**Background**

A firm that hires out warehouse equipment wants a small driverless vehicle that lifts cartons in and out of racks and carries them to packing benches. Its customers are online shops that need help for a few weeks at peak season. Units move from site to site, get knocked about and are run by people with an hour's training.

**Goals**

- Carry one carton of up to 30 kg and 750 x 240 x 285 mm, long side along the rack, its centre of gravity up to 50 mm off its middle.
- Serve ledges at any height from 400 to 1,450 mm, and cover that range in 6 s.
- Travel at 0.75 m/s and take 4% ramps.
- Work an 8 h shift on one charge from the fleet's 24 V chargers.
- Turn round in a 1,250 mm aisle.
- Follow routes that are laid in a day and leave no trace.
- Stop before it touches a person standing in its way.
- Hold the carton up if power fails; a dead unit must still be pushable.
- Let one person change the battery in 10 minutes with hand tools.

**Constraints**

- In the racks each carton rests on two ledges at its ends, with 500 mm free between them. Uprights stand 800 mm apart. Below the lowest ledge the rack is open right through, 250 mm high.
- Parked units stand under a conveyor with 1,450 mm of headroom.
- Unladen mass is at most 170 kg, and a unit can be hoisted into a van.
- The vehicle is to meet ISO 3691-4. Gaps between moving parts leave 25 mm for a finger, to ISO 13854.
- Volume is 150 a year, at a works cost of about 9,000 euros each.

# The design

Heights count from the floor, other distances from the driven axle.

## What the racks and aisles ask

The carton weighs 294 N. With an estimated 140 kg for the vehicle, 170 kg has to climb: 170 x 9.81 x 0.04 = 67 N. The hardest case for the lift is a fork caught under a ledge with the motor stalled. Hoisting loads the chassis, and a flat battery must leave the carton up and the wheels free.

## Where the carton rides

The racks are open below, so the chassis can drive in under the lowest ledge and the carton can ride above it.

| Choice | Taken | Rejected, and why |
|---|---|---|
| Carton | over a 200 mm rear deck, centre 175 behind the axle | behind the chassis: its far corner sweeps √(375² + 715²) = 807, a 1.6 m circle |
| Steering | two driven wheels amidships, four casters | fixed wheels at the rear, one steered in front: the nose sweeps 900, a 1.8 m circle |
| Lift | telescoping mast | fixed column: its carriage guides reach 111 above the fork, so it stands 1,561 high, over the 1,450 allowed |
| Second stage | one wide belt on one side | a belt on each side: twice the idlers, and no place for the carriage's cables |
| Guidance | magnetic tape | laser navigation: a dearer sensor, against the cost aim |

The rear casters touch the floor at least 325 behind the axle, so the carton stays inside them without a counterweight. The fork is 180 wide, which leaves 40 spare beyond the permitted 50 mm offset.

## Keeping the driven wheels down at a ramp

With casters 756 apart, the foot of a 4% ramp leaves a gap of 378² / 756 x 0.04 = 7.6 mm under the middle. Each wheel therefore hangs on a sprung arm with 9.8 mm of travel each way. Spring and unit weight put about 360 N on each wheel.

The arm's pivot lies 255 ahead and only 52 high, so a driving force changes the wheel's load by 52/255, a fifth of itself. At a friction of 0.6 the wheel grips with 216 / (1 + 0.6 x 52/255) = 192 N the worse way.

Each motor gives 0.64 x 30 x 0.85 = 16 N m, or 178 N at the tyre. The pair's 356 N covers the ramp and leaves force to accelerate. The outer of the two 6204 bearings carries 360 x 59 / 22 = 965 N. A tyre that skids sideways adds 216 x 90 / 22 = 884 N; that size bears both.

## Two stages from one screw

A ball screw raises the mast by 620. A steel-cord belt is clamped to the fixed column, runs over idlers on the mast and pulls the carriage up as far again. The fork travels 1,240, from 355 to 1,595.

Since the carriage moves twice as far, its load counts double. The screw needs 2 x 294 N for the carton and about 420 N for the moving parts, 1,010 N in all. The motor gives 0.64 x 4 x 0.95 x 0.9 x 2π / 0.010 = 1,370 N. At 3,000 rpm the 4:1 reducer and 10 mm lead give the mast 125 mm/s and the fork 250.

The reducer is keyed to the screw, so no belt lies between the brake and the screw. Two matched 7202 bearings take the thrust. The nut floats 0.75 mm each way under the mast's foot, so the rails alone guide.

The carton, its weight 50 off the middle, bends the column with at most 294 x 550 = 162 N m. The 120 x 50 x 4 tube bears about 8 MPa.

## A fork caught under a ledge

At its peak the lift gives 4,100 N, about 1.85 kN at the fork. With the blade on top of them, the fork arms taper from 40 to 12 deep. At the weakest section, some 180 from the arms' ends, the stress is 1,850 x 180 / 1,630 = 204 MPa. S355 bears that; S235 would leave little. In service the driver limits upward force at the fork to 820 N, and downward torque to 6%.

## Fingers near a running belt

Each idler would draw a finger in where belt meets drum. A block between its flanges fills both nips, 3 mm from drum and belt. A 100 x 40 tube joins the two blocks and shuts the loop, leaving a 20 mm slot along each strand for the belt clamps. The step beside the fork is notched to keep 25 mm from the carriage.

## Stopping for people

Area sensors at both ends have a slow zone of 1.2 m and a stop zone of 0.35 m. Braking at 2 x 192 / 170 = 2.3 m/s² takes 0.12 m from full speed; 0.15 s of reaction makes it about 0.24 m. Pressure-sensitive bumper edges, two stop buttons and the sensors feed a safety relay. It cuts the drives both by their torque-off inputs and by the contactor.

## Power and cables

The shift needs 110 W x 8 h = 880 Wh; the 25.6 V, 40 Ah pack holds 1,024. It lies flat on the rear bridge, top at 191. Stood on edge, 150 high, it would reach 256 and foul the deck.

The wheel motors' cables sag between the arms and the front bridge, so that the arms can swing. An energy chain beside the mast takes two cables to the carriage.

Bought in: gearmotors, screw, rails, belt, bearings, casters, tyres, battery, drivers, switchgear and sensors.

## Pieces for 150 a year

No piece needs a mould or a die of its own.

| Pieces | Material | Process, and what it asks |
|---|---|---|
| Base plate, fork | S355 | laser cut, welded |
| Skirts, bridges, step plates, tabs | S235 | laser cut, folded or rolled where not flat, welded |
| Column, mast tube, belt anchor | S235 tube | sawn; guide seats milled after welding |
| Cabinet, door, hoods | DC01, 1.5 mm | laser cut, folded |
| Deck | 5052 | laser cut; light to lift off |
| Swing arms, pivot brackets, nip guards | 6061 | milled |
| Idlers, wheel cores | 6061 | turned |
| Carriage plate, clamp pads | 6061 | laser cut or sawn, drilled |
| Belt guard, bumper rails | 6063 | sawn from stock sections |
| Axles, pivot pins | 42CrMo4 | turned |
| Bearing housing | C45 | turned |
| Spring posts, drive posts, spacers | 11SMnPb30 | turned |
| Slip pad under the mast | PTFE | laser cut |

## Building it, and opening it again

1. Weld the chassis round the column in a jig; weld mast, fork and cabinet; coat them. Screw on the casters, floor sensors and bumpers.
2. Build the lift on the bench, lower it in and screw it to the column. Run the mast down so that the nut centres the screw, then tighten the drive.
3. Clamp the belt and fit its guard.
4. Drop in the drive units, then the battery, the front block's cover, the deck and the wired panel.
5. Slide on the cabinet; add hoods, lid and fork.

Six screws free the deck and four the battery, which lifts out under the parked fork. The front door opens onto the electrics. For hoisting, eye bolts go into the column's head and two rear posts.

## Check against the brief

| Target | Verdict |
|---|---|
| 30 kg carton, 50 mm offset | lift and balance at rest met: 1,010 of 1,370 N, and 40 mm to spare on the fork; whether the carton slides on the blade in an emergency stop is to be tested, and whether the vehicle stays on its casters in one with the fork raised is to be worked out first |
| Ledges 400 to 1,450 | met: 355 to 1,595 |
| Range in 6 s | 4.2 s plus ramps; to be tested |
| 0.75 m/s | met: 480°/s on a 90 mm radius |
| 4% ramp | met: 9.8 mm of travel for 7.6 |
| 8 h, 24 V | met on paper with a new pack: 880 of 1,024 Wh. Below 86% of its capacity it no longer lasts the shift, so the estimated 110 W is to be measured, and the pack renewed by then or a larger one fitted; the fleet's chargers need a plug with a pilot pin, and their charging voltage is to be checked |
| 1,250 aisle | missed: the vehicle itself needs only 1,124, but the front sensor's 0.35 m stop zone reaches the racks as it turns, and so does the rear one, which is muted only on a lane's strip. Both sensors need a further, shorter stop zone for turning slowly and for creeping into and out of a lane, its reach to be worked out; that takes dearer sensors and a relay with more inputs |
| Racks | chassis met: 521 wide over the screw heads for 800 between uprights, deck 200 high for 250; the carton's 750 leaves only 25 a side, so how truly the vehicle docks is to be tested |
| Headroom 1,450 | met: 1,312 to the antenna's tip |
| 170 kg | to be weighed: estimate 140; the hoisting points are reckoned for 152 |
| Hoisting | to be tested |
| Routes in a day, no trace | a day: to be tested; no trace: the coded strip beside the tape in each rack's lane is stuck on the floor and peels off like the tape, as one let into the floor would leave a slot; its reading there is to be tested |
| Stop for a person | missed while docking: the rear stop zone is muted, and the bumper edge stops the vehicle by touch from 0.2 m/s. Braking takes 9 of the edge's 28 mm, which leaves 0.09 s for the reaction, to be tested. A second rear stop zone, narrow enough for the uprights, must stay live there, as the rack is open below; whether it still covers the carton's 750 is to be worked out. Elsewhere to be tested |
| Carton held, unit pushable | held by the lift's spring brake, which must bear 1,010 x 0.010 / (2π x 4) = 0.4 N m, to be tested; pushable once the deck is off and the wheel brakes' levers are pulled, the force to be tested |
| Battery in 10 minutes | to be tested |
| ISO 3691-4 | to be assessed |
| Knocks, an hour's training | both to be tried on a first unit |
| 25 mm gaps | missed: the carriage passes the idler flanges at 9, the lid clears the front rail by 6, and the clamps run in narrow slots. Screens or bellows round the mast must keep fingers out of all three; their shape, and the room they take, are to be worked out |
| 9,000 euros | not costed; tape guidance, stock sections and untooled sheet serve it |

Weak spots, all still open:

- One belt carries the carriage, at about 400 N a strand, and must be inspected. Its break would drop the carton, so two narrower belts must share the drums, each clamped by itself and able to hold the whole load; widths and clamps are to be worked out.
- With the mast down, its guide blocks are 4.3 mm from the rails' ends, so the hard buffers must never be swapped for soft ones. A steel stop beside the lower buffer must catch the mast before the blocks run off; its height is to be worked out.
- The lift's brake has no hand release. With a flat pack the carton comes down only once a charger is plugged in or a charged pack is fitted. The buyer must say whether that will do on site.
- The fork-tip sensors see 50 mm ahead: enough to stop before a beam, not to watch an empty slot. A hand in there could be struck, so a safety sensor must watch the slot as the fork goes in; where it can see past the carton is to be worked out.

The model that follows has none of these changes yet. I hold back its release for the paired belts, the finger screens, all the new stop zones, the slot's sensor, the mast's steel stop and the buyer's answer.

design.py (build123d, millimetres) builds the pieces and their assembly, and ends with product, the parts list, where each made piece names the folder of its shop programs. Its other words: bodies: what moves as one, the first standing still; joins: how the copies of a body hold; joints: a tree, each at 0 in the pose drawn; stops: copies that meet at the end of a range; couples: gears, screws, belts and cables; rolls: how it runs on the floor; springs: their two ends; cables: drawn only; order: each copy with the way it comes from, and how far; show: about six seconds of the product at work; along: threaded on before the wire is fixed; carries: the load of its use; yearly: how many are made in a year; spec: the ratings, loads, sizes and flows of such a product; drives: what moves each axis; tools: tool points with their payload. Part 1 of 4:

FILE: design.py
"""Carton-lifting AGV: two driven wheels, four casters, and a telescoping mast with a fork."""
from math import cos, pi, radians, sin, tan

from build123d import *


X, Y, Z = Vector(1, 0, 0), Vector(0, 1, 0), Vector(0, 0, 1)
CUT = Mode.SUBTRACT
SIDES = (-1, 1)
PITCH = {3: 0.5, 4: 0.7, 5: 0.8, 6: 1, 8: 1.25, 10: 1.5}
CLEAR = {3: 3.4, 4: 4.5, 5: 5.5, 6: 6.6, 8: 9, 10: 11}
CLINCH = {4: (5.4, 7.9), 5: (6.4, 8.7)}  # hole and body of self-clinching nuts
EDGE_BREAK = 0.3  # sheets that a hand meets and that are too large for the tumbler are brushed to this, before they are folded and coated

# Chassis. The origin lies on the floor under the middle of the wheel axle; the console faces -y.
HALF, FRONT, REAR, CORNER = 255, -480, 430, 80
MIDDLE = (FRONT + REAR) / 2
SKIRT_T, SKIRT_Z, STEP = 2, 25, -92
DECK_Z, BLOCK_Z, COVER_T, SUNK_D = 200, 360, 4, 9
INSIDE = HALF - SKIRT_T
SEAM = 0.1  # gap between pieces that are welded
ARCH_R, ARCH_Z = 96, 92
ARCH_BAR, ARCH_BAR_END = (30, 4), 140
SKIRT_SCREW, SIDE_POST = (-110, 135), (40, 8)  # the screw clamps the skirt flat on a post that is welded to it by its edges
# The vehicle is hoisted, mast down and deck off, by a three-leg sling on M10 eye bolts to DIN 580: one in the column's head (1060 N) and one in each lifting post (215 N).
# Its centre of gravity then hangs over 500 under the plane of the three eyes; by the column's eye alone it hangs 14 degrees tail down
HEAD_EYE_Y, EYE_BOLT_ROOM = -333, 28
LIFTING_POST_D, LIFTING_POSTS, LIFTING_TAP = 25, [(s * 175, 400) for s in SIDES], 20
SIDE_VENT, SIDE_VENTS = (86, 18), [(-312, 66), (288, 156)]
FRONT_VENT, FRONT_VENT_AT = (80, 12), (115, 67)
CHARGE_Z = 120
CHARGE_RELAY, CHARGE_RELAY_AT, CHARGE_RELAY_BOLTS, CHARGE_RELAY_FOOT = (32, 32, 36), (-40, -440), 46, 3
ISOLATOR_AT, ISOLATOR_D, ISOLATOR_BOLTS, ISOLATOR_STUDS, ISOLATOR_DEPTH = (175, 300), 40, 54, (-12, 12), 50
BASE_Z, BASE_T = 30, 5
FLOOR = BASE_Z + BASE_T
WELL_X, CASTER_HOLE = 199, 138
CASTER_X, CASTER_Y, CASTER_H, CASTER_T, CASTER_BOLTS, CASTER_R, TRAIL = 165, -403, 100, 3.5, 60, 37.5, 28
BRIDGE_T, BRIDGE_R, BRIDGE_LEG, BRIDGE_HALF = 6, 8, -295, 235
SHELF = CASTER_H + BRIDGE_T
WINDOW, WINDOW_D = (60, -440), 32  # for the cables that rise through a bridge
GAP_X, STEP_Z, NOTCH_Y = 116, 172, -19  # the way for the fork through hoods, step and deck leaves 25 for a finger, to ISO 13854
EAR_NOTCH_Z = 280  # the right step plate is cut down to here, so that the belt clamp too leaves 25 for a finger
LUG, LUG_T, LUG_HOLE = (38, 30, 25), 5, 28
TAB, TAB_T, TAB_HOLE = (22, 22, 25), 4, 11.5
DECK_TABS = [*[((s * 130, STEP), Y) for s in SIDES], *[((s * INSIDE, 160), -s * X) for s in SIDES], *[((s * 120, REAR - SKIRT_T), -Y) for s in SIDES]]
TOP_TABS = [*[((s * 228, STEP - SKIRT_T), -Y) for s in SIDES], *[((s * 35, FRONT + SKIRT_T), Y) for s in SIDES]]
DECK_SCREWS, TOP_SCREWS = ([Vector(spot) + way * TAB_HOLE for spot, way in tabs] for tabs in (DECK_TABS, TOP_TABS))
HATCH_X, HATCH_Y, BAY_Y = 168, -435, -166  # opening under the cabinet
REAR_SCANNER_Z = 150
BUMPER, BUMPER_Z, BUMPER_SCREWS, BUMPER_LEAD, LEAD_HOLE = (400, 30, 17, 2), 43, (-150, -50, 50, 150), 25, 8
GUIDE_Y, GUIDE_L, MARKER_AT, MARKER_L, SENSOR_W = -440, 148, (215, 160), 34, 22
RACK_SENSOR_AT = (120, -120)  # it reads a coded strip in the floor, beside the tape that leads into a rack
BATTERY, BATTERY_Y, BATTERY_FOOT, BATTERY_BOLTS, GRIP_X = (400, 150, 82), 297, 3, (426, 80), 150  # flat, so that it lifts out under the parked fork
BATTERY_BOLTS_Y = BATTERY_Y + 20

# Drive units
WHEEL_R, WHEEL_W, CORE_D, RIM_D = 90, 50, 150, 134
WHEEL_X = INSIDE - WHEEL_W
HUB_Z = (14, 40)  # the core's web, from the wheel's inner face
HUB_BORE, HUB_KEYWAY = 20, 12.8  # keyway to DIN 6885
CAP_D, CAP_T, CAP_PCD, CAP_TAP = 46, 4, 34, 10
PIVOT = (-255, 52)  # far ahead and low, so that driving and braking change a wheel's load by only a fifth of their force
ARM_X, ARM_T, ARM_HEAD, NOSE_R, SADDLE = 180, 40, 40, 15, (-170, -70)
BUSH_D, BUSH_FLANGE, PIN_D, PIN_PLAY, END_PLAY = 18, 1, 16, 0.05, 0.2
PIN_HEAD, PIN_TIGHT, PIN_SLIP, PIN_LAND = (20, 3), 0.04, 0.02, 12  # only the land under the head is pressed in
PIN_GROOVE, PIN_CLIP_T, PIN_END = (15.2, 1.1), 1, 3  # for a retaining ring to DIN 471
BRACKET_W, BRACKET_Y, BRACKET_H, BRACKET_BACK = 70, (-37, 27), 35, -21  # from the pivot
JAW = ARM_T + 2 * (BUSH_FLANGE + END_PLAY)
BRACKET_SCREWS, BRACKET_DOWELS = ([(s * (BRACKET_W + JAW) / 4, y) for s in SIDES for y in ys] for ys in ((-29, 19), (-17,)))
WHEEL_BEARING, LAND = (20, 28.6, 47, 14), 8  # 6204
TIGHT, CLIP_D, CLIP_T, CLIP_GROOVE = 0.02, 49.5, 1.75, 1.85  # N7 seats, and retaining rings to DIN 472
GEAR_W, GEAR_BOLTS, HOLLOW_D, WHEEL_RATIO = 70, 52, 18, 30
GEAR_X = ARM_X - ARM_T / 2 - GEAR_W / 2
RING = LAND / 2 + WHEEL_BEARING[3]  # from the arm's middle to each bearing's outer face
HOLLOW = ARM_X - GEAR_X - RING  # half the length of the reducer's hollow shaft
SEAT = (WHEEL_X + HUB_Z[0] - ARM_X, WHEEL_X + HUB_Z[1] - ARM_X - 0.5)
AXLE_END = -RING - 2 * HOLLOW + 0.5
KEY_W, KEY_L, KEY_DEPTH, KEYS = 6, 20, 3.5, [(HOLLOW_D, -45), (20, 49.5)]  # DIN 6885 A
WASHER_D, WASHER_T, END_TAP, SPACER = 27, 4, 14, (26, 20.2)
# The springs and the units' weight put 360 N on each wheel: it grips with 192 N at a friction of 0.6, and leaves weight on all four casters.
SPRING_Y, SPRING_D, SPRING_WIRE, SPRING_L, SPRING_FREE, SPRING_COILS = -135, 40, 5, 100, 148, 12
SPRING_Z, SEAT_T, STUD_L, STUD_IN = WHEEL_R, 4, 80, 15
SWING, POST_STOP, POST_HOLE = (-2.2, 2.2), 95.1, 18  # 10 mm each way at the wheel

# Lift. Heights on the mast are given with the mast down.
STROKE, RAISED = 620, 600
MAST_Y, MAST_W, MAST_D, MAST_T, MAST_R, MAST_Z, MAST_L = -205, 50, 120, 5, 10, 170, 1068
FOOT_T, FOOT_PLAN, MAST_CAP_T = 10, (-35, 52, -78, 80), 3
RAIL_Z, RAIL_L, RAIL_W, RAIL_PITCH, RAIL_END, GUIDE_H, BLOCK_W, BLOCK_BOLTS = 190, 1030, 15, 60, 35, 24, 47, (38, 30)  # size 15 profile rail
RAIL_HOLES = [RAIL_Z + RAIL_END + k * RAIL_PITCH for k in range((RAIL_L - 2 * RAIL_END) // RAIL_PITCH + 1)]
RAIL_SEAT = (16, 1)  # milled after welding; each rail lies against the flank toward +x
RAIL_Y = MAST_D / 2 - RAIL_SEAT[1]
WEB_Y, CARRIAGE_Y = MAST_Y - RAIL_Y - GUIDE_H, MAST_Y + RAIL_Y + GUIDE_H
COLUMN_W, COLUMN_D, COLUMN_T, COLUMN_R, COLUMN_BLOCKS = 120, 50, 4, 8, (880, 1185)
COLUMN_PLAY, DRAIN_D = 1, 20  # the bridges' notch is open behind, and wide enough for any tube to EN 10219, which may be 0.96 over
BLOCK_SEAT, BLOCK_SEAT_X, ACCESS_D = (60, 15, 12), (-26, 30), 12  # high, thick as welded, thick as milled
COLUMN_Y = WEB_Y - BLOCK_SEAT[2]
PANEL_Y = COLUMN_Y - COLUMN_D
BUFFER_X, BUFFER_D, BUFFER_H, STOP_BLOCK, STOP_HOLE, STOP_TAP = 40.5, 25, 15, (45, 25, 30), 33, 9  # hard buffers, which stop the laden mast before its nut reaches the drive
BUFFER_Z = (MAST_Z - FOOT_T - BUFFER_H, MAST_Z + STROKE + BUFFER_H)
LIMITS = [(-20, MAST_Z - FOOT_T / 2 + lift) for lift in (0, STROKE)]
LIMIT_Y, LIMIT_LEADS = MAST_Y + FOOT_PLAN[2] - 2, [LIMITS[0], (LIMITS[1][0], 500)]
FLAGS, LEVEL_FLAGS, FLAG_T = (55, -197, 1190), (35, -220, (685, 910)), 1
EYE_X, EYE_Z, EYE_T, EYE_SCREWS, EYE_FOOT = -30, 1190, 3, (-12, 12), -15
IDLER_Y, IDLER_Z, IDLER_X = -181, (197, 1045), -46
DRUM_D, FLANGE_D, FLANGE_T, DRUM_W, IDLER_HUB = 80, 100, 4, 79, (56, 10)
IDLER_L = DRUM_W + 2 * FLANGE_T + IDLER_HUB[1]
IDLER_BEARING, COLLAR_D, BOSS_D, BOSS_L = (25, 32, 47, 12), 31, 36, 56  # 6005
BELT_X, BELT_W, BELT_T = -89.5, 75, 4
BELT_PITCH, BELT_CORDS = 5, 2.7  # 5M: the teeth run on the drums, and the cords lie this far over them
PAD, CLAMP_BOLTS, CLAMP_T = (107, 40, 15), (91, 20), 8  # eight teeth in each clamp; at both ends of the stroke the clamps stay 25 from the idlers' flanges
TAKE_UP, TENSION_X, TENSION_TAP, JAM_NUT = 7, 30, 22, 3  # two screws, locked by thin nuts, draw the belt's lower end toward its upper end
BELT_L = BELT_PITCH * round((2 * (IDLER_Z[1] - IDLER_Z[0]) + pi * (DRUM_D + 2 * BELT_CORDS) - TAKE_UP - JAM_NUT) / BELT_PITCH)  # whole teeth, with each end through its clamp
NIP_GAP = 3  # from a nip guard to drum, flanges and belt: too narrow for a fingertip, to ISO 13857
NIP_TIP, NIP_FACE, NIP_END, NIP_R, NIP_CHAMFER = 26, 43, 82, 10.5, 1  # from the idler's axis: its horns, the faces that the clamps stop a finger's room from, and its stem's end
NIP_BOLTS, NIP_COUNTERBORE = [(66, s * 8) for s in SIDES], (11, 7)
NIP_DOWELS, NIP_DOWEL, NIP_DOWEL_IN, NIP_DOWEL_HOLE = [(59, 0), (76, 0)], (4, 8), 5.5, 4.1  # they stand out less than the gap, so the guard lifts off them between the flanges
GUARD_W, GUARD_H, GUARD_T, GUARD_R, GUARD_PLAY = 40, 100, 2, 3, 0.5  # the belt guard leaves a slot along each strand for its clamps
GUARD_END, GUARD_REBATE, GUARD_SCREW, GUARD_TAP = 54, NIP_END + 2, 74, 12
ANCHOR_X, ANCHOR_Z, ANCHOR = (-145, -33), 950, (60, 60, 5, 7.5)
SCREW_Y, SCREW_D, LEAD, SCREW_TOP, NUT_D, NUT_PCD = -220, 20, 10, 850, 36, 47
NUT_FLOAT, SLIP_D, SLIP_T = 1, 58, 1.5  # the nut finds its own place under the mast's foot
SCREW_BEARING = (15, 26, 35, 11)  # a matched pair of 7202, back to back: the lock nut gives them their preload, and the mast's weight keeps them on the housing's shoulder
POST_D, POST_L, POSTS = 16, 63, [(s * 47, k * 30) for s in SIDES for k in SIDES]
PLATE_Z, PLATE_T, PLATE_PLAN = FLOOR + POST_L, 10, (-58, 58, -42, 42)
PLATE_TOP = PLATE_Z + PLATE_T
HOUSING_D, HOUSING_H, SPIGOT, HOUSING_PCD, THROAT, RING_T = 72, 23, (44, 6), 58, 29, 3
BEARING_Z = PLATE_TOP + HOUSING_H - 2 * SCREW_BEARING[3]
LIFT_GEAR_H, LIFT_RATIO, JOURNAL_D = 60, 4, 12  # the reducer is keyed to the screw's journal, so the brake holds it through teeth alone
LIFT_GEAR_Z = PLATE_Z - LIFT_GEAR_H / 2
CHAIN_X, CHAIN_D, CHAIN_R, CHAIN_Z, CHAIN_LOOP = 75, 18, 75, 1080, 390  # the energy chain: its fixed end, and the middle of its loop
CHAIN_END, CHAIN_SCREWS, CHAIN_LUG_X = 40, (-10, 10), (35, 90)
CHAIN_Y = CARRIAGE_Y - CHAIN_D - 2 * CHAIN_R

# Carriage and fork. Heights are given from the fork's top.
FORK_LOW = 355
FORK_Z = FORK_LOW + 2 * RAISED
CARRIAGE_T, CARRIAGE_Z, CARRIAGE_BLOCKS, CLAMP_Z = 12, (-185, 115), (-130, 80), -19
TENSION_Z = CLAMP_Z - PAD[1] - TAKE_UP - JAM_NUT
COUNTERBORE = (10, 5.5)
HEEL_Y, HEEL_T = CARRIAGE_Y + CARRIAGE_T, 6
FORK_W, FORK_TIP, BLADE_T, TINE_T, TINE_X = 180, 445, 3, 6, 82
TINE_ROOT, TINE_END, LEG_Y = 40, 12, -45
FORK_BOLTS, FORK_DOWELS = [(s * x, z) for s in SIDES for x, z in ((30, -25), (55, -165))], [(s * 55, -115) for s in SIDES]
CELL_X, CELL_SCREWS, CELL_AT = -88, [(-70, 75), (-70, 100)], (-58, 125)
TIP_X, TIP_Y, BLADE_LEAD, CARRIAGE_CHAIN_Z = 55, FORK_TIP - 12, (60, -85), 80
CARTON, CARTON_Y = (750, 240, 285), 175

# Cabinet
CAB_HALF, CAB_FRONT, CAB_SEAM, CAB_REAR, CAB_TOP, CAB_R, SKIN = 200, -478, -318, -102, 1240, 25, 1.5
BREAK_Z, LEAN = 1045, 25
SLOPE = Plane((0, CAB_FRONT, BREAK_Z), X, (0, -cos(radians(LEAN)), sin(radians(LEAN))))
MITRE = Plane((0, CAB_FRONT, BREAK_Z), X, (0, sin(radians(LEAN / 2)), cos(radians(LEAN / 2))))
WALL_IN, FACE_IN = CAB_HALF - SKIN, CAB_FRONT + SKIN
LIP, LIP_X, BRIM, LID_X = 28, 184, 22, 188  # flanges
SEAM_SCREWS, LID_SCREWS, DRIVER_HOLE, ROOF_Y = (640, 960), (-290, -130), 10, -329
COLUMN_Z = CAB_TOP - SKIN - LIFTING_TAP  # its head reaches up to the roof
FOOT_SCREW_Z, REAR_STOP = BLOCK_Z + LUG_HOLE, (150, 1090)
DOOR_HALF, DOOR_Z, DOOR_GAP, DOOR_LIP = 145, (445, 950), 2, 24
HINGE = (133, FACE_IN + TAB_HOLE)
RIB_X, RIB_SCREWS, HANDLE_Z, LOCK_X, LOCK_Z = 100, (460, 935), (660, 745), -124, (550, 845)
STRIKE_X, STRIKE_Z, CAM_Y = (-165, -138), (480, 915), CAB_FRONT + 13
SONAR_X, SONAR_Z, SONAR_D, SONAR_BOLTS = 120, 402, 32, 46
SCANNER_Z, SCANNER, SCANNER_DEPTH, SCANNER_BOLTS = 405, (80, 46), 45, (94, 30)
GAUGE_AT, GAUGE, GAUGE_SCREWS = (-368, 455), (36, 20), [(-382, 428), (-354, 428)]
SCREEN_S, SCREEN, SCREEN_CUT, SCREEN_DEPTH = 80, (138, 92), (131, 79), 30
YOKE_BACK = -SCREEN_DEPTH - 1 - SKIN  # 1 mm is left for the screws to draw
BUTTON_X, BUTTON_S, BUTTON_HOLE = 112, (57, 117, 177), 22.3
BUTTONS = [(s * BUTTON_X, up) for s in SIDES for up in BUTTON_S]
ANTENNA_AT, WHIP_AT, WHIP_LEAD = (168, 150), (-140, -362), (-140, -280)
DRIVER_Y, WHEEL_DRIVERS, WHEEL_DRIVER_BOLTS = -388, [(-1, 715), (1, 735)], (62, 112)
LIFT_DRIVER_Z, LIFT_DRIVER_BOLTS, EARTH_AT = 897, (68, 131), (-385, 610)
RADIO_AT, RADIO_BOLTS, CONVERTER_AT, CONVERTER_BOLTS = (-374, 1128), 86, (-403, 1017), 107
PANEL, PANEL_Z, PANEL_T, PANEL_LUGS = (300, 456), 760, 2, (560, 970)
PANEL_FACE = PANEL_Y - PANEL_T
BOARD, BOARD_T, BOARD_Z, STANDOFF = (200, 110), 1.6, 880, 8
BOARD_HOLES = [(x, s * y) for x, y in ((-95, 50), (0, 26), (95, 50)) for s in SIDES]
DIN_Z, DIN_L, DIN_SCREWS = 640, 260, (-120, 120)
FUSE_X, CONTACTOR_X, PRECHARGE_X, TERMINAL_X, RELAY_X = -95, -54, -17.5, 28, 87


def at(spot, up=Z, x=None):
    """A place whose z axis points along up."""
    return Location(Plane(origin=spot, z_dir=up, x_dir=x))


def grid(w, h, x=0, y=0):
    return [(x + i * w / 2, y + k * h / 2) for i in SIDES for k in SIDES]


def on_circle(d):
    """Four holes on the diagonals of a pitch circle."""
    return grid(d * cos(pi / 4), d * cos(pi / 4))


def opposite(spot):
    """The same place at the rear end, the chassis being turned about its middle."""
    return (-spot[0], 2 * MIDDLE - spot[1], *spot[2:])


def block(x0, x1, y0, y1, z0, z1, mode=Mode.ADD):
    with Locations(((x0 + x1) / 2, (y0 + y1) / 2, (z0 + z1) / 2)):
        Box(abs(x1 - x0), abs(y1 - y0), abs(z1 - z0), mode=mode)


def boss(d, spots, way, length, mode=Mode.ADD):
    with Locations(*[at(spot, way) for spot in spots]):
        Cylinder(d / 2, length, align=(Align.CENTER, Align.CENTER, Align.MIN), mode=mode)


def holes(d, spots, way, depth):
    boss(d, spots, way, depth, CUT)


def blind_taps(d, spots, way, depth):
    """Threads of that depth, drilled three pitches deeper."""
    holes(d, spots, way, depth)
    holes(round(d - PITCH[d], 1), spots, way, depth + 3 * PITCH[d])


def outline(points, radii=()):
    """A face through the points; radii holds (point, radius) for corners that are rounded."""
    face = Face(Wire.make_polygon(points))
    for point, r in radii:
        face = face.fillet_2d(r, [face.vertices().sort_by_distance(point)[0]])
    return face if face.normal_at().Z > 0 else -face


def folded(points, t, r):
    """The section of a sheet: points trace its outside, turning left at each bend of inside radius r."""
    p = [Vector(q) for q in points]
    left = [Z.cross((b - a).normalized()) for a, b in zip(p, p[1:])]
    inner = [q + (m + n) * (t / (1 + m.dot(n))) for q, m, n in zip(p, left[:1] + left, left + left[-1:])]
    return outline(p + inner[::-1], [(q, r + t) for q in p[1:-1]] + [(q, r) for q in inner[1:-1]])


def break_edges(part, t, size):
    """Chamfers a sheet's cut edges on both sides, all but its small round holes; a size of 0 leaves the piece as the laser cuts it."""
    cut, sides = set(), set()
    for face in part.faces():
        (cut if 2 * face.area < t * sum(e.length for e in face.edges()) else sides).update(face.edges())
    if size:
        chamfer([e for e in part.edges() if e in cut and e in sides and e.length > 1 and not (e.is_closed and e.radius < 8)], size)


def turned(points):
    """The half section of a round piece, from (diameter, height) pairs."""
    return Face(Wire.make_polygon([(d / 2, 0, z) for d, z in points]))


def ring(d, bore, length, edge=0.5):
    return [(bore, 0), (d - 2 * edge, 0), (d, edge), (d, length - edge), (d - 2 * edge, length), (bore, length)]


def plan(inset=0):
    """The chassis seen from above."""
    return outline(corners := [(x * (HALF - inset), MIDDLE + y * (REAR - MIDDLE - inset)) for x, y in ((-1, -1), (1, -1), (1, 1), (-1, 1))], [(c, CORNER - inset) for c in corners])


# ---------------------------------------------------------------- chassis
def make_base_plate(edge=EDGE_BREAK):
    with BuildPart() as p:
        extrude(plan(SKIRT_T + SEAM), BASE_T)
        with BuildSketch():
            with Locations(*[(s * HALF, 0) for s in SIDES]):
                RectangleRounded(2 * (HALF - WELL_X), 2 * ARCH_R, 5)
            with Locations(*CASTERS):
                Circle(CASTER_HOLE / 2)
            with Locations((0, GUIDE_Y), opposite((0, GUIDE_Y))):
                Rectangle(GUIDE_L + 2, SENSOR_W + 2)
            with Locations(*[(s * MARKER_AT[0], MARKER_AT[1]) for s in SIDES], RACK_SENSOR_AT):
                Rectangle(SENSOR_W + 2, MARKER_L + 2)
            with Locations((0, COLUMN_Y - COLUMN_D / 2)):
                Circle(DRAIN_D / 2)
        extrude(amount=BASE_T, mode=CUT)
        holes(4, FLOOR_SCREWS, Z, BASE_T)
        holes(6, PIVOT_DOWELS, Z, BASE_T)
        holes(CLEAR[6], BASE_SCREWS, Z, BASE_T)
        holes(CLEAR[8], SPRING_SPOTS, Z, BASE_T)
        break_edges(p, BASE_T, edge)
    return p.part


def skirt_shell(y0, y1, top):
    """The skirt is two shells, which meet over the wheels."""
    with BuildPart() as p:
        extrude(Plane.XY.offset(SKIRT_Z) * plan().cut(plan(SKIRT_T)), top - SKIRT_Z)
        block(-2 * HALF, 2 * HALF, y0, y1, 0, 2 * top, Mode.INTERSECT)
        with BuildSketch(Plane.YZ):
            SlotCenterToCenter(2 * ARCH_Z, 2 * ARCH_R, rotation=90)
            with Locations(*SIDE_VENTS):
                RectangleRounded(*SIDE_VENT, 4)
        extrude(amount=HALF, both=True, mode=CUT)
        for d, xs in ((CLINCH[4][0], BUMPER_SCREWS), (LEAD_HOLE, [BUMPER_LEAD])):
            holes(d, [(x, FRONT, BUMPER_Z) for x in xs], Y, SKIRT_T)
            holes(d, [opposite((x, FRONT, BUMPER_Z)) for x in xs], -Y, SKIRT_T)
    return p.part


def make_skirt(edge=EDGE_BREAK):
    with BuildPart() as p:
        add(skirt_shell(2 * FRONT, -SEAM / 2, BLOCK_Z - COVER_T))
        block(-HALF, HALF, STEP, 0, DECK_Z - COVER_T, BLOCK_Z, CUT)
        holes(CLEAR[10], [(-HALF, *SKIRT_SCREW)], X, 2 * HALF)
        with BuildSketch(Plane.XZ):
            with Locations(*[(s * FRONT_VENT_AT[0], FRONT_VENT_AT[1]) for s in SIDES]):
                RectangleRounded(*FRONT_VENT, 4)
            with Locations((0, CHARGE_Z)):
                Circle(8.1)
        extrude(amount=-FRONT, mode=CUT)
        break_edges(p, SKIRT_T, edge)
    return p.part


def make_rear_skirt(edge=EDGE_BREAK):
    with BuildPart() as p:
        add(skirt_shell(SEAM / 2, 2 * REAR, DECK_Z - COVER_T))
        with BuildSketch(Plane.XZ):
            with Locations((0, REAR_SCANNER_Z)):
                RectangleRounded(SCANNER[0] + 1, SCANNER[1] + 1, 1)
            with Locations(*REAR_FACE_SCREWS):
                Circle(CLEAR[3] / 2)
        extrude(amount=-REAR, mode=CUT)
        break_edges(p, SKIRT_T, edge)
    return p.part


def make_caster_bridge():
    """One at each end; the front one takes the column in its notch and carries the charge relay, and the rear one carries the battery."""
    shoulder = BRIDGE_LEG - 4 * BRIDGE_T
    with BuildPart() as p:
        extrude(Plane.XY.offset(CASTER_H) * plan(SKIRT_T + SEAM), BRIDGE_T)
        block(-HALF, HALF, shoulder, REAR, 0, DECK_Z, CUT)
        extrude(Plane.YZ * folded([(BRIDGE_LEG, FLOOR), (BRIDGE_LEG, SHELF), (shoulder, SHELF)], BRIDGE_T, BRIDGE_R), BRIDGE_HALF, both=True)
        block(-COLUMN_W / 2 - COLUMN_PLAY, COLUMN_W / 2 + COLUMN_PLAY, PANEL_Y - SEAM, 0, 0, DECK_Z, CUT)
        holes(6, [(*q, CASTER_H) for s in SIDES for q in grid(CASTER_BOLTS, CASTER_BOLTS, s * CASTER_X, CASTER_Y)], Z, BRIDGE_T)
        holes(5, [opposite((*q, CASTER_H)) for q in BATTERY_SCREWS], Z, BRIDGE_T)
        holes(4, [(*q, CASTER_H) for q in CHARGE_RELAY_SCREWS], Z, BRIDGE_T)
        holes(WINDOW_D, [(*WINDOW, CASTER_H)], Z, BRIDGE_T)
    return p.part


def box_section(w, h, wall, r):
    with BuildSketch() as s:
        RectangleRounded(w, h, r)
        RectangleRounded(w - 2 * wall, h - 2 * wall, r - wall, mode=CUT)
    return s.sketch.face()


def make_column():
    """A closed tube, stiff against twist; the guide blocks' screws are driven through its front wall.
    It stands on the base plate with its front wall against the bridge, and the welding jig sets it square by its milled seats."""
    rear, front = COLUMN_D / 2, -COLUMN_D / 2
    with BuildPart() as p:
        extrude(Plane.XY.offset(FLOOR) * box_section(COLUMN_W, COLUMN_D, COLUMN_T, COLUMN_R), COLUMN_Z - FLOOR)
        for d, spots in ((CLEAR[5], SEAT_SCREWS), (12, LIMITS), (3, EYE_FEET)):
            holes(d, [(x, rear, z) for x, z in spots], -Y, COLUMN_T)
        for d, spots in ((ACCESS_D, SEAT_SCREWS), (LEAD_HOLE, LIMIT_LEADS)):
            holes(d, [(x, front, z) for x, z in spots], Y, COLUMN_T)
    return p.part


HEAD_HOLE = (0, HEAD_EYE_Y - (COLUMN_Y - COLUMN_D / 2))


def make_column_head():
    """It closes the column and takes the upper eye bolt, whose collar bears on it in a notch of the roof; a screw shuts the thread."""
    with BuildPart() as p:
        block(-COLUMN_W / 2, COLUMN_W / 2, -COLUMN_D / 2, COLUMN_D / 2, 0, LIFTING_TAP)
        holes(10, [HEAD_HOLE], Z, LIFTING_TAP)
    return p.part


LIFTING_POST_L = DECK_Z - COVER_T - 1 - SHELF


def make_lifting_post():
    """It stands on the rear bridge and takes an eye bolt once the deck is off."""
    with BuildPart() as p:
        boss(LIFTING_POST_D, [(0, 0)], Z, LIFTING_POST_L)
        blind_taps(10, [(0, 0, LIFTING_POST_L)], -Z, LIFTING_TAP)
    return p.part


def make_block_seat():
    """Both are milled in one set-up, measured from the column's front wall, once they are welded to it; the shoulder lines the guide blocks up."""
    high, raw, thick = BLOCK_SEAT
    with BuildPart() as p:
        block(*BLOCK_SEAT_X, -high / 2, high / 2, 0, raw)
        block(BLOCK_SEAT_X[0], BLOCK_W / 2, -high / 2, high / 2, thick, raw, CUT)
        holes(CLEAR[5], grid(*BLOCK_BOLTS), Z, raw)
    return p.part


def make_chain_lug():
    with BuildPart() as p:
        block(*CHAIN_LUG_X, -CHAIN_END / 2, CHAIN_END / 2, 0, CHAIN_Y - COLUMN_Y)
        holes(4, [(CHAIN_X, y) for y in CHAIN_SCREWS], Z, CHAIN_Y - COLUMN_Y)
    return p.part


def make_side_post():
    """It ties the base plate to the skirt beside the wheel opening."""
    wide, thick = SIDE_POST
    with BuildPart() as p:
        block(-thick / 2, thick / 2, -ARCH_R - wide, -ARCH_R, FLOOR, DECK_Z - COVER_T)
        holes(10, [(-thick / 2, *SKIRT_SCREW)], X, thick)
    return p.part


def make_step_plate():
    """The right half of the step; the belt clamp comes down into its notch."""
    top = BLOCK_Z - COVER_T
    corners = [(-INSIDE, STEP_Z), (-GAP_X, STEP_Z), (-GAP_X, EAR_NOTCH_Z), (-HATCH_X, EAR_NOTCH_Z), (-HATCH_X, top), (-INSIDE, top)]
    with BuildPart() as p:
        extrude(outline(corners, [(q, 5) for q in corners[2:4]]), SKIRT_T)
    return p.part


def make_isolator_plate():
    """The left half of the step; it carries the battery's isolator."""
    with BuildPart() as p:
        block(GAP_X, INSIDE, STEP_Z, BLOCK_Z - COVER_T, 0, SKIRT_T)
        holes(ISOLATOR_D + 0.5, [ISOLATOR_AT], Z, SKIRT_T)
        holes(CLEAR[4], ISOLATOR_SCREWS, Z, SKIRT_T)
    return p.part


def make_arch_bar():
    """It ties the chassis together over the wheel opening."""
    with BuildPart() as p:
        block(-ARCH_BAR[0] / 2, ARCH_BAR[0] / 2, STEP, ARCH_BAR_END, -ARCH_BAR[1], 0)
    return p.part


def angle_piece(size, t, hole, thread):
    """A welded-on angle: its back lies on x = 0, its tapped face on z = 0."""
    reach, drop, width = size
    with BuildPart() as p:
        extrude(Plane.XZ * folded([(reach, 0), (0, 0), (0, -drop)], t, t), width / 2, both=True)
        holes(thread, [(hole, 0, 0)], -Z, t)
    return p.part


def make_lug():
    return angle_piece(LUG, LUG_T, LUG_HOLE, 5)


def make_tab():
    return angle_piece(TAB, TAB_T, TAB_HOLE, 4)


def make_stop_block():
    """It carries a buffer, and the parked mast with its load: its back lies on x = 0, its tapped face on z = 0."""
    reach, wide, high = STOP_BLOCK
    with BuildPart() as p:
        block(0, reach, -wide / 2, wide / 2, -high, 0)
        blind_taps(6, [(STOP_HOLE, 0, 0)], -Z, STOP_TAP)
    return p.part


def make_belt_anchor():
    deep, high, wall, r = ANCHOR
    with BuildPart() as p:
        extrude(Plane.YZ.offset(ANCHOR_X[0]) * box_section(*ANCHOR), ANCHOR_X[1] - ANCHOR_X[0])
        holes(5, [(x, deep / 2, z) for x, z in grid(*CLAMP_BOLTS, BELT_X)], -Y, wall)
    return p.part


def make_deck(edge=EDGE_BREAK):
    with BuildPart() as p:
        extrude(plan(), COVER_T)
        block(-HALF, HALF, FRONT, STEP + 0.3, 0, COVER_T, CUT)
        with BuildSketch():
            with Locations((0, STEP)):
                RectangleRounded(2 * GAP_X, 2 * (NOTCH_Y - STEP), 5)
        extrude(amount=COVER_T, mode=CUT)
        with Locations(*[spot + Z * COVER_T for spot in DECK_SCREWS]):
            CounterSinkHole(CLEAR[4] / 2, SUNK_D / 2, counter_sink_angle=90)
        break_edges(p, COVER_T, edge)
    return p.part


def make_block_top(edge=EDGE_BREAK):
    way = [(-HATCH_X, 0), (-HATCH_X, HATCH_Y), (HATCH_X, HATCH_Y), (HATCH_X, BAY_Y), (GAP_X, BAY_Y), (GAP_X, 0)]
    with BuildPart() as p:
        extrude(plan(), COVER_T)
        block(-HALF, HALF, STEP, REAR, 0, COVER_T, CUT)
        extrude(outline(way, [(q, 5) for q in way[1:-1]]), COVER_T, mode=CUT)
        with Locations(*[spot + Z * COVER_T for spot in TOP_SCREWS]):
            CounterSinkHole(CLEAR[4] / 2, SUNK_D / 2, counter_sink_angle=90)
        break_edges(p, COVER_T, edge)
    return p.part


def make_bumper_rail():
    """A stock channel, its back on y = 0, open toward +y."""
    length, high, deep, wall = BUMPER
    with BuildPart() as p:
        block(-length / 2, length / 2, 0, deep, -high / 2, high / 2)
        block(-length / 2, length / 2, wall, deep, wall - high / 2, high / 2 - wall, CUT)
        holes(CLEAR[4], [(x, 0, 0) for x in BUMPER_SCREWS], Y, wall)
        holes(LEAD_HOLE, [(-BUMPER_LEAD, 0, 0)], Y, wall)
    return p.part


# ---------------------------------------------------------------- drive units
EYE = (PIVOT[0], PIVOT[1] - WHEEL_R)


def arm_outline():
    """A head round the axle, a level saddle for the spring, and a nose round the pivot."""
    nose = [(EYE[0] + i * NOSE_R, EYE[1] + k * NOSE_R) for i, k in ((1, 1), (-1, 1), (-1, -1), (1, -1))]
    head = [(-1.5 * ARM_HEAD, -ARM_HEAD), (ARM_HEAD, -ARM_HEAD), (ARM_HEAD, ARM_HEAD), (-ARM_HEAD, ARM_HEAD)]
    corners = [*nose, *head, *[(y, 0) for y in SADDLE[::-1]]]
    return outline(corners, [(c, 12) for c in corners])


def make_swing_arm():
    """The same on both sides: two 6204 sit in one through bore, each against a retaining ring."""
    d, root = WHEEL_BEARING[2] - TIGHT, LAND / 2 - CLIP_T
    with BuildPart() as p:
        extrude(arm_outline(), ARM_T / 2, both=True)
        half = [(d + 1, ARM_T / 2), (d, ARM_T / 2 - 0.5), (d, root + CLIP_GROOVE), (CLIP_D, root + CLIP_GROOVE), (CLIP_D, root), (d, root)]
        revolve(turned([(0, ARM_T / 2), *half, *[(w, -z) for w, z in half[::-1]], (0, -ARM_T / 2)]), Axis.Z, mode=CUT)
        with Locations(EYE):
            Hole(BUSH_D / 2)
        with Locations(*grid(GEAR_BOLTS, GEAR_BOLTS)):
            Hole(CLEAR[6] / 2)
        holes(POST_HOLE, [(SPRING_Y, 0, 0)], -Y, WHEEL_R)
    return p.part


def make_pivot_bracket():
    """It holds both ends of the pivot pin, in holes reamed in line; two dowels set it square on the base plate."""
    with BuildPart() as p:
        block(-BRACKET_W / 2, BRACKET_W / 2, *BRACKET_Y, 0, BRACKET_H)
        block(-JAW / 2, JAW / 2, BRACKET_BACK, BRACKET_Y[1], 0, BRACKET_H, CUT)
        holes(PIN_D, [(-BRACKET_W / 2, 0, PIVOT[1] - FLOOR)], X, BRACKET_W)
        holes(6, BRACKET_DOWELS, Z, BRACKET_H)
        blind_taps(6, BRACKET_SCREWS, Z, END_TAP)
    return p.part


PIN_SHANK_D, PIN_L = PIN_D - PIN_SLIP, BRACKET_W + PIN_GROOVE[1] + PIN_END
PIN_PROFILE = [(PIN_HEAD[0] - 1, -PIN_HEAD[1]), (PIN_HEAD[0], 0.5 - PIN_HEAD[1]), (PIN_HEAD[0], 0), (PIN_D + PIN_TIGHT, 0), (PIN_D + PIN_TIGHT, PIN_LAND - 1), (PIN_SHANK_D, PIN_LAND),
               (PIN_SHANK_D, PIN_L - 0.5), (PIN_SHANK_D - 1, PIN_L)]
PIN_GROOVE_Z = (BRACKET_W, BRACKET_W + PIN_GROOVE[1])


def make_pivot_pin():
    """Its head and a retaining ring hold it both ways; its land is pressed into the outer ear, so that it turns in the bushes alone."""
    with BuildPart() as p:
        revolve(turned([(0, -PIN_HEAD[1]), *PIN_PROFILE, (0, PIN_L)]), Axis.Z)
        revolve(turned([(PIN_GROOVE[0], PIN_GROOVE_Z[0]), (PIN_D, PIN_GROOVE_Z[0]), (PIN_D, PIN_GROOVE_Z[1]), (PIN_GROOVE[0], PIN_GROOVE_Z[1])]), Axis.Z, mode=CUT)
    return p.part


AXLE_PROFILE = [(HOLLOW_D - 1.02, AXLE_END), (HOLLOW_D - 0.02, AXLE_END + 0.5), (HOLLOW_D - 0.02, 0.5 - RING), (19, 0.5 - RING), (20 + TIGHT / 2, 1 - RING), (20 + TIGHT / 2, RING), (27, RING), (28, RING + 0.5),
                (28, SEAT[0] - 0.5), (27, SEAT[0]), (19.98, SEAT[0]), (19.98, SEAT[1] - 0.5), (18.98, SEAT[1])]


def make_axle():
    with BuildPart() as p:
        revolve(turned([(0, AXLE_END), *AXLE_PROFILE, (0, SEAT[1])]), Axis.Z)
        blind_taps(8, [(0, 0, AXLE_END)], Z, END_TAP)
        blind_taps(8, [(0, 0, SEAT[1])], -Z, END_TAP)
        for d, z in KEYS:
            with BuildSketch(Plane((d / 2 - KEY_DEPTH, 0, z), Z, X)):
                SlotOverall(KEY_L, KEY_W)
            extrude(amount=KEY_DEPTH, mode=CUT)
    return p.part


def make_wheel_core():
    rim = ring(CORE_D, RIM_D, WHEEL_W, 1)
    with BuildPart() as p:
        revolve(turned([*rim, (RIM_D, HUB_Z[1]), (HUB_BORE + 1, HUB_Z[1]), (HUB_BORE, HUB_Z[1] - 0.5), (HUB_BORE, HUB_Z[0] + 0.5), (HUB_BORE + 1, HUB_Z[0]), (RIM_D, HUB_Z[0])]), Axis.Z)
        block(0, HUB_KEYWAY, -KEY_W / 2, KEY_W / 2, 0, WHEEL_W, CUT)
        blind_taps(4, [(*q, HUB_Z[1]) for q in on_circle(CAP_PCD)], -Z, CAP_TAP)
    return p.part


def disc(d, t, bore, bolt=0, spots=()):
    with BuildPart() as p:
        with BuildSketch():
            Circle(d / 2)
            Circle(bore / 2, mode=CUT)
        extrude(amount=t)
        if bolt:
            holes(CLEAR[bolt], spots, Z, t)
    return p.part


def make_wheel_cap():
    return disc(CAP_D, CAP_T, CLEAR[8], 4, on_circle(CAP_PCD))


def make_end_washer():
    return disc(WASHER_D, WASHER_T, CLEAR[8])


def round_piece(points):
    with BuildPart() as p:
        revolve(turned(points), Axis.Z)
    return p.part


def make_axle_spacer():
    return round_piece(ring(*SPACER, LAND))


SPRING_TOP = SPRING_Z + SPRING_L - FLOOR
SPRING_POST_PROFILE = [(13, 0), (14, 0.5), (14, POST_STOP - FLOOR), (23, POST_STOP - FLOOR), (24, POST_STOP - FLOOR + 0.5), (24, SPRING_TOP - 0.5), (23, SPRING_TOP)]
STUD_TAP = STUD_IN + 3


def make_spring_post():
    """Its shoulder stops the arm. A nut on the stud in its top draws the spring down, until the seat lies on the post."""
    with BuildPart() as p:
        revolve(turned([(0, 0), *SPRING_POST_PROFILE, (0, SPRING_TOP)]), Axis.Z)
        blind_taps(8, [(0, 0, 0)], Z, END_TAP)
        blind_taps(10, [(0, 0, SPRING_TOP)], -Z, STUD_TAP)
    return p.part


def make_spring_seat():
    return disc(SPRING_D + 2, SEAT_T, CLEAR[10])


def make_wheel_spring():
    return disc(SPRING_D, SPRING_L, SPRING_D - 2 * SPRING_WIRE)


# ---------------------------------------------------------------- lift
RAIL_SEAT_AT = ((RAIL_W - RAIL_SEAT[0]) / 2, RAIL_Z - MAST_Z + RAIL_L / 2)


def make_mast_tube():
    with BuildPart() as p:
        extrude(box_section(MAST_W, MAST_D, MAST_T, MAST_R), MAST_L)
        with BuildSketch(Plane.XZ.offset(RAIL_Y), Plane.XZ.offset(-MAST_D / 2)):
            with Locations(RAIL_SEAT_AT):
                SlotCenterToCenter(RAIL_L, RAIL_SEAT[0], rotation=90)
        extrude(amount=RAIL_SEAT[1], mode=CUT)
        holes(4, [(0, -MAST_D / 2, z - MAST_Z) for z in RAIL_HOLES], Y, MAST_D)
        holes(BOSS_D + 2 * SEAM, [(-MAST_W / 2, IDLER_Y - MAST_Y, z - MAST_Z) for z in IDLER_Z], X, MAST_W)
        holes(6, MAST_NIP_BOLTS, X, MAST_T)
        holes(NIP_DOWEL_HOLE, MAST_NIP_DOWELS, X, MAST_T)
    return p.part


def make_idler_boss():
    """It is welded through both walls of the mast, then reamed."""
    return round_piece(ring(BOSS_D, IDLER_BEARING[0], BOSS_L))


def plate_outline(x0, x1, y0, y1, r):
    return outline(corners := [(x0, y0), (x1, y0), (x1, y1), (x0, y1)], [(c, r) for c in corners])


def make_mast_foot():
    """It meets the buffers at both ends of the stroke, and its rear edge is the end stop of the carriage's rail."""
    with BuildPart() as p:
        extrude(plate_outline(*FOOT_PLAN, 5), FOOT_T)
        holes(NUT_D + 2 * NUT_FLOAT, [(0, SCREW_Y - MAST_Y)], Z, FOOT_T)
        holes(4, [(x, y + SCREW_Y - MAST_Y) for x, y in on_circle(NUT_PCD)], Z, FOOT_T)
    return p.part


def make_slip_pad():
    """The mast rests on the nut's flange through it; four shoulder screws only keep the nut from turning."""
    return disc(SLIP_D, SLIP_T, NUT_D + 1, 5, on_circle(NUT_PCD))


def rounded_plate(w, h, t, r):
    with BuildPart() as p:
        with BuildSketch():
            RectangleRounded(w, h, r)
        extrude(amount=t)
    return p.part


def make_mast_cap():
    return rounded_plate(MAST_W, MAST_D, MAST_CAP_T, MAST_R)


def make_home_flag():
    return rounded_plate(FLAGS[0], FLAGS[0], FLAG_T, 2)


def make_level_flag():
    return rounded_plate(LEVEL_FLAGS[0], LEVEL_FLAGS[0], FLAG_T, 2)


EYE_Y = LEVEL_FLAGS[1] + 6


def make_eye_bracket():
    reach = EYE_Y - COLUMN_Y
    with BuildPart() as p:
        extrude(folded([(-24, 0), (0, 0), (0, reach + 10)], EYE_T, EYE_T), 20, both=True)
        holes(CLEAR[3], [(EYE_FOOT, 0, z) for z in EYE_SCREWS], Y, EYE_T)
        holes(3, [(0, reach - 4, z) for z in EYE_SCREWS], -X, EYE_T)
        holes(8, [(0, reach, 0)], -X, EYE_T)
    return p.part

IDLER_PROFILE = [(FLANGE_D - 1, 0), (FLANGE_D, 0.5), (FLANGE_D, FLANGE_T), (DRUM_D, FLANGE_T), (DRUM_D, FLANGE_T + DRUM_W), (FLANGE_D, FLANGE_T + DRUM_W), (FLANGE_D, IDLER_L - IDLER_HUB[1] - 0.5),
                 (FLANGE_D - 1, IDLER_L - IDLER_HUB[1]), (IDLER_HUB[0], IDLER_L - IDLER_HUB[1]), (IDLER_HUB[0], IDLER_L - 1), (IDLER_HUB[0] - 2, IDLER_L)]
IDLER_SEAT = [(IDLER_BEARING[2] + 1, 0), (IDLER_BEARING[2] - TIGHT, 0.5), (IDLER_BEARING[2] - TIGHT, IDLER_BEARING[3]), (IDLER_BEARING[2] - 6, IDLER_BEARING[3])]


def make_idler():
    return round_piece([*IDLER_PROFILE, *[(d, IDLER_L - z) for d, z in IDLER_SEAT], *IDLER_SEAT[::-1]])


STUB = (1 - BOSS_L, -BOSS_L / 2 - IDLER_X, -BOSS_L / 2 - IDLER_X + IDLER_L - 0.5)  # tail end, bearing shoulder, outer end
STUB_D = IDLER_BEARING[0]
STUB_PROFILE = [(STUB_D - 1.04, STUB[0]), (STUB_D - 0.04, STUB[0] + 0.5), (STUB_D - 0.04, 0), (COLLAR_D - 1, 0), (COLLAR_D, 0.5), (COLLAR_D, STUB[1] - 0.5), (COLLAR_D - 1, STUB[1]),
                (STUB_D, STUB[1]), (STUB_D, STUB[2] - 0.5), (STUB_D - 1, STUB[2])]


def make_idler_axle():
    """Its end screw draws the collar against the boss. With the lift stalled at its peak it bears 160 MPa, a quarter of its yield."""
    with BuildPart() as p:
        revolve(turned([(0, STUB[0]), *STUB_PROFILE, (0, STUB[2])]), Axis.Z)
        blind_taps(8, [(0, 0, STUB[0])], Z, END_TAP)
        blind_taps(8, [(0, 0, STUB[2])], -Z, END_TAP)
    return p.part


IDLER_SPACER = (COLLAR_D, STUB_D + 0.2, IDLER_L - 2 * IDLER_BEARING[3])


def make_idler_spacer():
    return round_piece(ring(*IDLER_SPACER))


def make_idler_washer():
    return disc(COLLAR_D, WASHER_T, CLEAR[8])


NIP_FOOT_H = -MAST_W / 2 - IDLER_X + FLANGE_T + NIP_GAP
NIP_H, NIP_STEM = NIP_FOOT_H + DRUM_W - 2 * NIP_GAP, GUARD_W - 2 * (GUARD_T + GUARD_PLAY)


def nip_head():
    """Two horns between drum and strands, on a stem that the clamps pass."""
    half = [(NIP_TIP, DRUM_D / 2 - NIP_GAP), (NIP_FACE, DRUM_D / 2 - NIP_GAP), (NIP_FACE, NIP_STEM / 2), (NIP_END, NIP_STEM / 2)]
    with BuildSketch() as s:
        add(outline(half + [(x, -y) for x, y in half[::-1]], [((NIP_FACE, k * NIP_STEM / 2), NIP_R) for k in SIDES]))
        Circle(DRUM_D / 2 + NIP_GAP, mode=CUT)
    return s.sketch.face()


def nip_foot():
    """The stem, where it passes the inner flange."""
    with BuildSketch() as s:
        Rectangle(NIP_END, NIP_STEM, align=(Align.MIN, Align.CENTER))
        Circle(FLANGE_D / 2 + NIP_GAP, mode=CUT)
    return s.sketch.face()


def make_nip_guard():
    """It fills both nips of an idler, whose axis is z, and meets each strand with a square face. It stands on the mast's side, z = 0."""
    with BuildPart() as p:
        extrude(nip_foot(), NIP_FOOT_H)
        extrude(Plane.XY.offset(NIP_FOOT_H) * nip_head(), NIP_H - NIP_FOOT_H)
        chamfer(p.edges().group_by(Axis.Z)[-1], NIP_CHAMFER)
        holes(CLEAR[6], NIP_BOLTS, Z, NIP_H)
        holes(NIP_COUNTERBORE[0], [(*q, NIP_H) for q in NIP_BOLTS], -Z, NIP_COUNTERBORE[1])
        holes(NIP_DOWEL[0], NIP_DOWELS, Z, NIP_DOWEL_IN)
        holes(NIP_DOWEL[0] - 0.3, NIP_DOWELS, Z, NIP_DOWEL_IN + 1)
        blind_taps(5, [(GUARD_SCREW, 0, NIP_H)], -Z, GUARD_TAP)
    return p.part


GUARD_HALF, GUARD_REBATE_X, GUARD_SCREW_X = ((IDLER_Z[1] - IDLER_Z[0]) / 2 - x for x in (GUARD_END, GUARD_REBATE, GUARD_SCREW))


def make_belt_guard():
    """A stock tube that fills the belt's loop: the clamps run along its smooth sides and pass no edge.
    Its outer face lies on z = 0; the wall toward the mast is cut away at both ends, where it slips over the nip guards' stems."""
    with BuildPart() as p:
        extrude(Plane((0, 0, -GUARD_H / 2), Y, X) * box_section(GUARD_W, GUARD_H, GUARD_T, GUARD_R), GUARD_HALF, both=True)
        chamfer([e for end in p.faces().filter_by(Axis.X) for e in end.outer_wire().edges()], EDGE_BREAK)
        for s in SIDES:
            block(s * GUARD_REBATE_X, s * GUARD_HALF, -GUARD_W / 2, GUARD_W / 2, -GUARD_H, GUARD_R - GUARD_H, CUT)
        holes(CLEAR[5], [(s * GUARD_SCREW_X, 0) for s in SIDES], -Z, GUARD_T)
    return p.part


TENSION_HOLES = [(s * TENSION_X, PAD[1] / 2, PAD[2] / 2) for s in SIDES]


def make_clamp_pad():
    with BuildPart() as p:
        Box(*PAD, align=(Align.CENTER, Align.CENTER, Align.MIN))
        holes(CLEAR[5], grid(*CLAMP_BOLTS), Z, PAD[2])
        holes(CLEAR[6], TENSION_HOLES, -Y, PAD[1])
    return p.part


def make_tension_pad():
    """It holds the belt's lower end, and slides on the carriage plate."""
    with BuildPart() as p:
        Box(*PAD, align=(Align.CENTER, Align.CENTER, Align.MIN))
        holes(5, grid(*CLAMP_BOLTS), Z, PAD[2])
        blind_taps(6, TENSION_HOLES, -Y, TENSION_TAP)
    return p.part


def make_drive_post():
    with BuildPart() as p:
        revolve(turned(ring(POST_D, 0, POST_L)), Axis.Z)
        blind_taps(6, [(0, 0, 0)], Z, END_TAP)
        blind_taps(6, [(0, 0, POST_L)], -Z, END_TAP)
    return p.part


def make_drive_plate():
    """Its bore centres the bearing housing from above and the reducer from below."""
    with BuildPart() as p:
        extrude(plate_outline(*PLATE_PLAN, 8), PLATE_T)
        holes(SPIGOT[0], [(0, 0)], Z, PLATE_T)
        holes(CLEAR[5], on_circle(HOUSING_PCD), Z, PLATE_T)
        holes(CLEAR[6], POSTS, Z, PLATE_T)
    return p.part


HOUSING_PROFILE = [(SPIGOT[0] - 1.04, -SPIGOT[1]), (SPIGOT[0] - 0.04, 0.5 - SPIGOT[1]), (SPIGOT[0] - 0.04, 0), (HOUSING_D - 1, 0), (HOUSING_D, 0.5), (HOUSING_D, HOUSING_H - 0.5), (HOUSING_D - 1, HOUSING_H)]
HOUSING_SEAT = [(SCREW_BEARING[2] + 1, HOUSING_H), (SCREW_BEARING[2], HOUSING_H - 0.5), (SCREW_BEARING[2], BEARING_Z - PLATE_TOP), (THROAT, BEARING_Z - PLATE_TOP), (THROAT, -SPIGOT[1])]


def make_bearing_housing():
    with BuildPart() as p:
        revolve(turned(HOUSING_PROFILE + HOUSING_SEAT), Axis.Z)
        holes(CLEAR[5], on_circle(HOUSING_PCD), Z, HOUSING_H)
    return p.part


def make_bearing_ring():
    return disc(HOUSING_D, RING_T, THROAT, 5, on_circle(HOUSING_PCD))


# ---------------------------------------------------------------- carriage and fork
def carriage_outline():
    w, ear = FORK_W / 2, BELT_X - PAD[0] / 2
    low, high = CLAMP_Z - PAD[1] / 2, CLAMP_Z + PAD[1] / 2
    corners = [(-w, CARRIAGE_Z[0]), (w, CARRIAGE_Z[0]), (w, CARRIAGE_Z[1]), (-w, CARRIAGE_Z[1]), (-w, high), (ear, high), (ear, low), (-w, low)]
    return outline(corners, [(c, 8 if c[0] == -w and c[1] in (low, high) else 4) for c in corners])


def make_carriage_plate():
    """z = 0 is the face that takes the fork; the guide blocks and the belt clamp lie on the other."""
    with BuildPart() as p:
        extrude(carriage_outline(), CARRIAGE_T)
        holes(CLEAR[5], CARRIAGE_SCREWS, Z, CARRIAGE_T)
        holes(COUNTERBORE[0], CARRIAGE_SCREWS, Z, COUNTERBORE[1])
        holes(8, FORK_BOLTS + FORK_DOWELS, Z, CARRIAGE_T)
        holes(5, grid(*CLAMP_BOLTS, BELT_X, CLAMP_Z), Z, CARRIAGE_T)
        holes(4, CELL_SCREWS + CARRIAGE_CHAIN_SCREWS, Z, CARRIAGE_T)
    return p.part


def make_fork_heel():
    with BuildPart() as p:
        extrude(plate_outline(-FORK_W / 2, FORK_W / 2, CARRIAGE_Z[0], -BLADE_T, 2), HEEL_T)
        holes(CLEAR[8], FORK_BOLTS, Z, HEEL_T)
        holes(8.2, FORK_DOWELS, Z, HEEL_T)
    return p.part


def make_fork_tine(edge=EDGE_BREAK):
    """The fork yields from 3.2 kN at its tip; the lift, stalled at its peak, gives 1.85 kN there."""
    back, tip = HEEL_Y + HEEL_T, FORK_TIP - 15
    side = [(back, -BLADE_T), (back, CARRIAGE_Z[0]), (LEG_Y, CARRIAGE_Z[0]), (LEG_Y, -TINE_ROOT), (tip, -TINE_END), (tip, -BLADE_T)]
    with BuildPart() as p:
        extrude(outline(side, [(side[2], 8), (side[3], 15), (side[4], 5)]), TINE_T / 2, both=True)
        break_edges(p, TINE_T, edge)
    return p.part


def make_fork_blade(edge=EDGE_BREAK):
    w = FORK_W / 2
    corners = [(-w, HEEL_Y), (w, HEEL_Y), (w, FORK_TIP), (-w, FORK_TIP)]
    with BuildPart() as p:
        extrude(outline(corners, [(c, 15) for c in corners[2:]]), BLADE_T)
        holes(3, TIP_SCREWS, Z, BLADE_T)
        holes(LEAD_HOLE, [BLADE_LEAD], Z, BLADE_T)
        break_edges(p, BLADE_T, edge)
    return p.part


def make_cell_bracket():
    y, z = CELL_AT
    with BuildPart() as p:
        extrude(Plane.XY.offset(65) * folded([(CELL_X, y + 22), (CELL_X, HEEL_Y), (CELL_X + 28, HEEL_Y)], 2, 2), z + 30 - 65)
        holes(CLEAR[4], [(x, HEEL_Y, h) for x, h in CELL_SCREWS], Y, 2)
        holes(CLEAR[4], [(CELL_X, y, z + s * 20) for s in SIDES], X, 2)
    return p.part


# ---------------------------------------------------------------- cabinet
def room_section(depth):
    """The inside of the cabinet's front, its face at y = SKIN."""
    corners = [(-WALL_IN, SKIN), (WALL_IN, SKIN), (WALL_IN, depth), (-WALL_IN, depth)]
    return outline(corners, [(c, CAB_R - SKIN) for c in corners[:2]])


def walls_of(room, axis):
    """The face, the round corners and the sides of a room that runs along axis."""
    return [f for f in room.faces() if abs(f.normal_at().dot(axis)) < 0.01 and f.normal_at().Y < 0.01]


def make_cabinet_front(edge=EDGE_BREAK):
    bend = 2 * SKIN
    seam_top = BREAK_Z - (CAB_SEAM - CAB_FRONT) * tan(radians(LEAN / 2))
    with BuildPart() as room:
        extrude(Pos(0, CAB_FRONT, BLOCK_Z) * room_section(CAB_SEAM - bend - CAB_FRONT), BREAK_Z - BLOCK_Z)
        split(bisect_by=MITRE, keep=Keep.BOTTOM)
    with BuildPart() as p:
        thicken(walls_of(room, Z), SKIN)
        for flip in (Location(), Rot(0, 180, 0)):
            lip = folded([(CAB_HALF, CAB_SEAM - 6), (CAB_HALF, CAB_SEAM), (CAB_HALF - LIP, CAB_SEAM)], SKIN, SKIN)
            extrude(Pos(0, 0, BLOCK_Z) * flip * lip, seam_top - BLOCK_Z, dir=Z)
        with BuildSketch(Plane.XZ.offset(-FACE_IN)):
            with Locations((0, sum(DOOR_Z) / 2)):
                RectangleRounded(2 * (DOOR_HALF + DOOR_GAP), DOOR_Z[1] - DOOR_Z[0] + 2 * DOOR_GAP, 2)
            with Locations((0, SCANNER_Z)):
                RectangleRounded(SCANNER[0] + 1, SCANNER[1] + 1, 1)
            with Locations(*[(s * SONAR_X, SONAR_Z) for s in SIDES]):
                Circle(SONAR_D / 2 + 0.25)
            with Locations(*FACE_SCREWS):
                Circle(CLEAR[3] / 2)
        extrude(amount=SKIN, mode=CUT)
        with BuildSketch(Plane.YZ.offset(WALL_IN)):
            with Locations(GAUGE_AT):
                RectangleRounded(GAUGE[0] + 1, GAUGE[1] + 1, 1)
        extrude(amount=SKIN, mode=CUT)
        holes(CLEAR[3], [(WALL_IN, *q) for q in GAUGE_SCREWS], X, SKIN)
        for s in SIDES:
            holes(CLEAR[4], [q for q in WALL_SCREWS if q[0] * s > 0], -s * X, SKIN)
        holes(CLEAR[6], [(s * LIP_X, CAB_SEAM, FOOT_SCREW_Z) for s in SIDES], -Y, SKIN)
        holes(CLINCH[4][0], [(s * LIP_X, CAB_SEAM, z) for s in SIDES for z in SEAM_SCREWS], -Y, SKIN)
        break_edges(p, SKIN, edge)
    return p.part
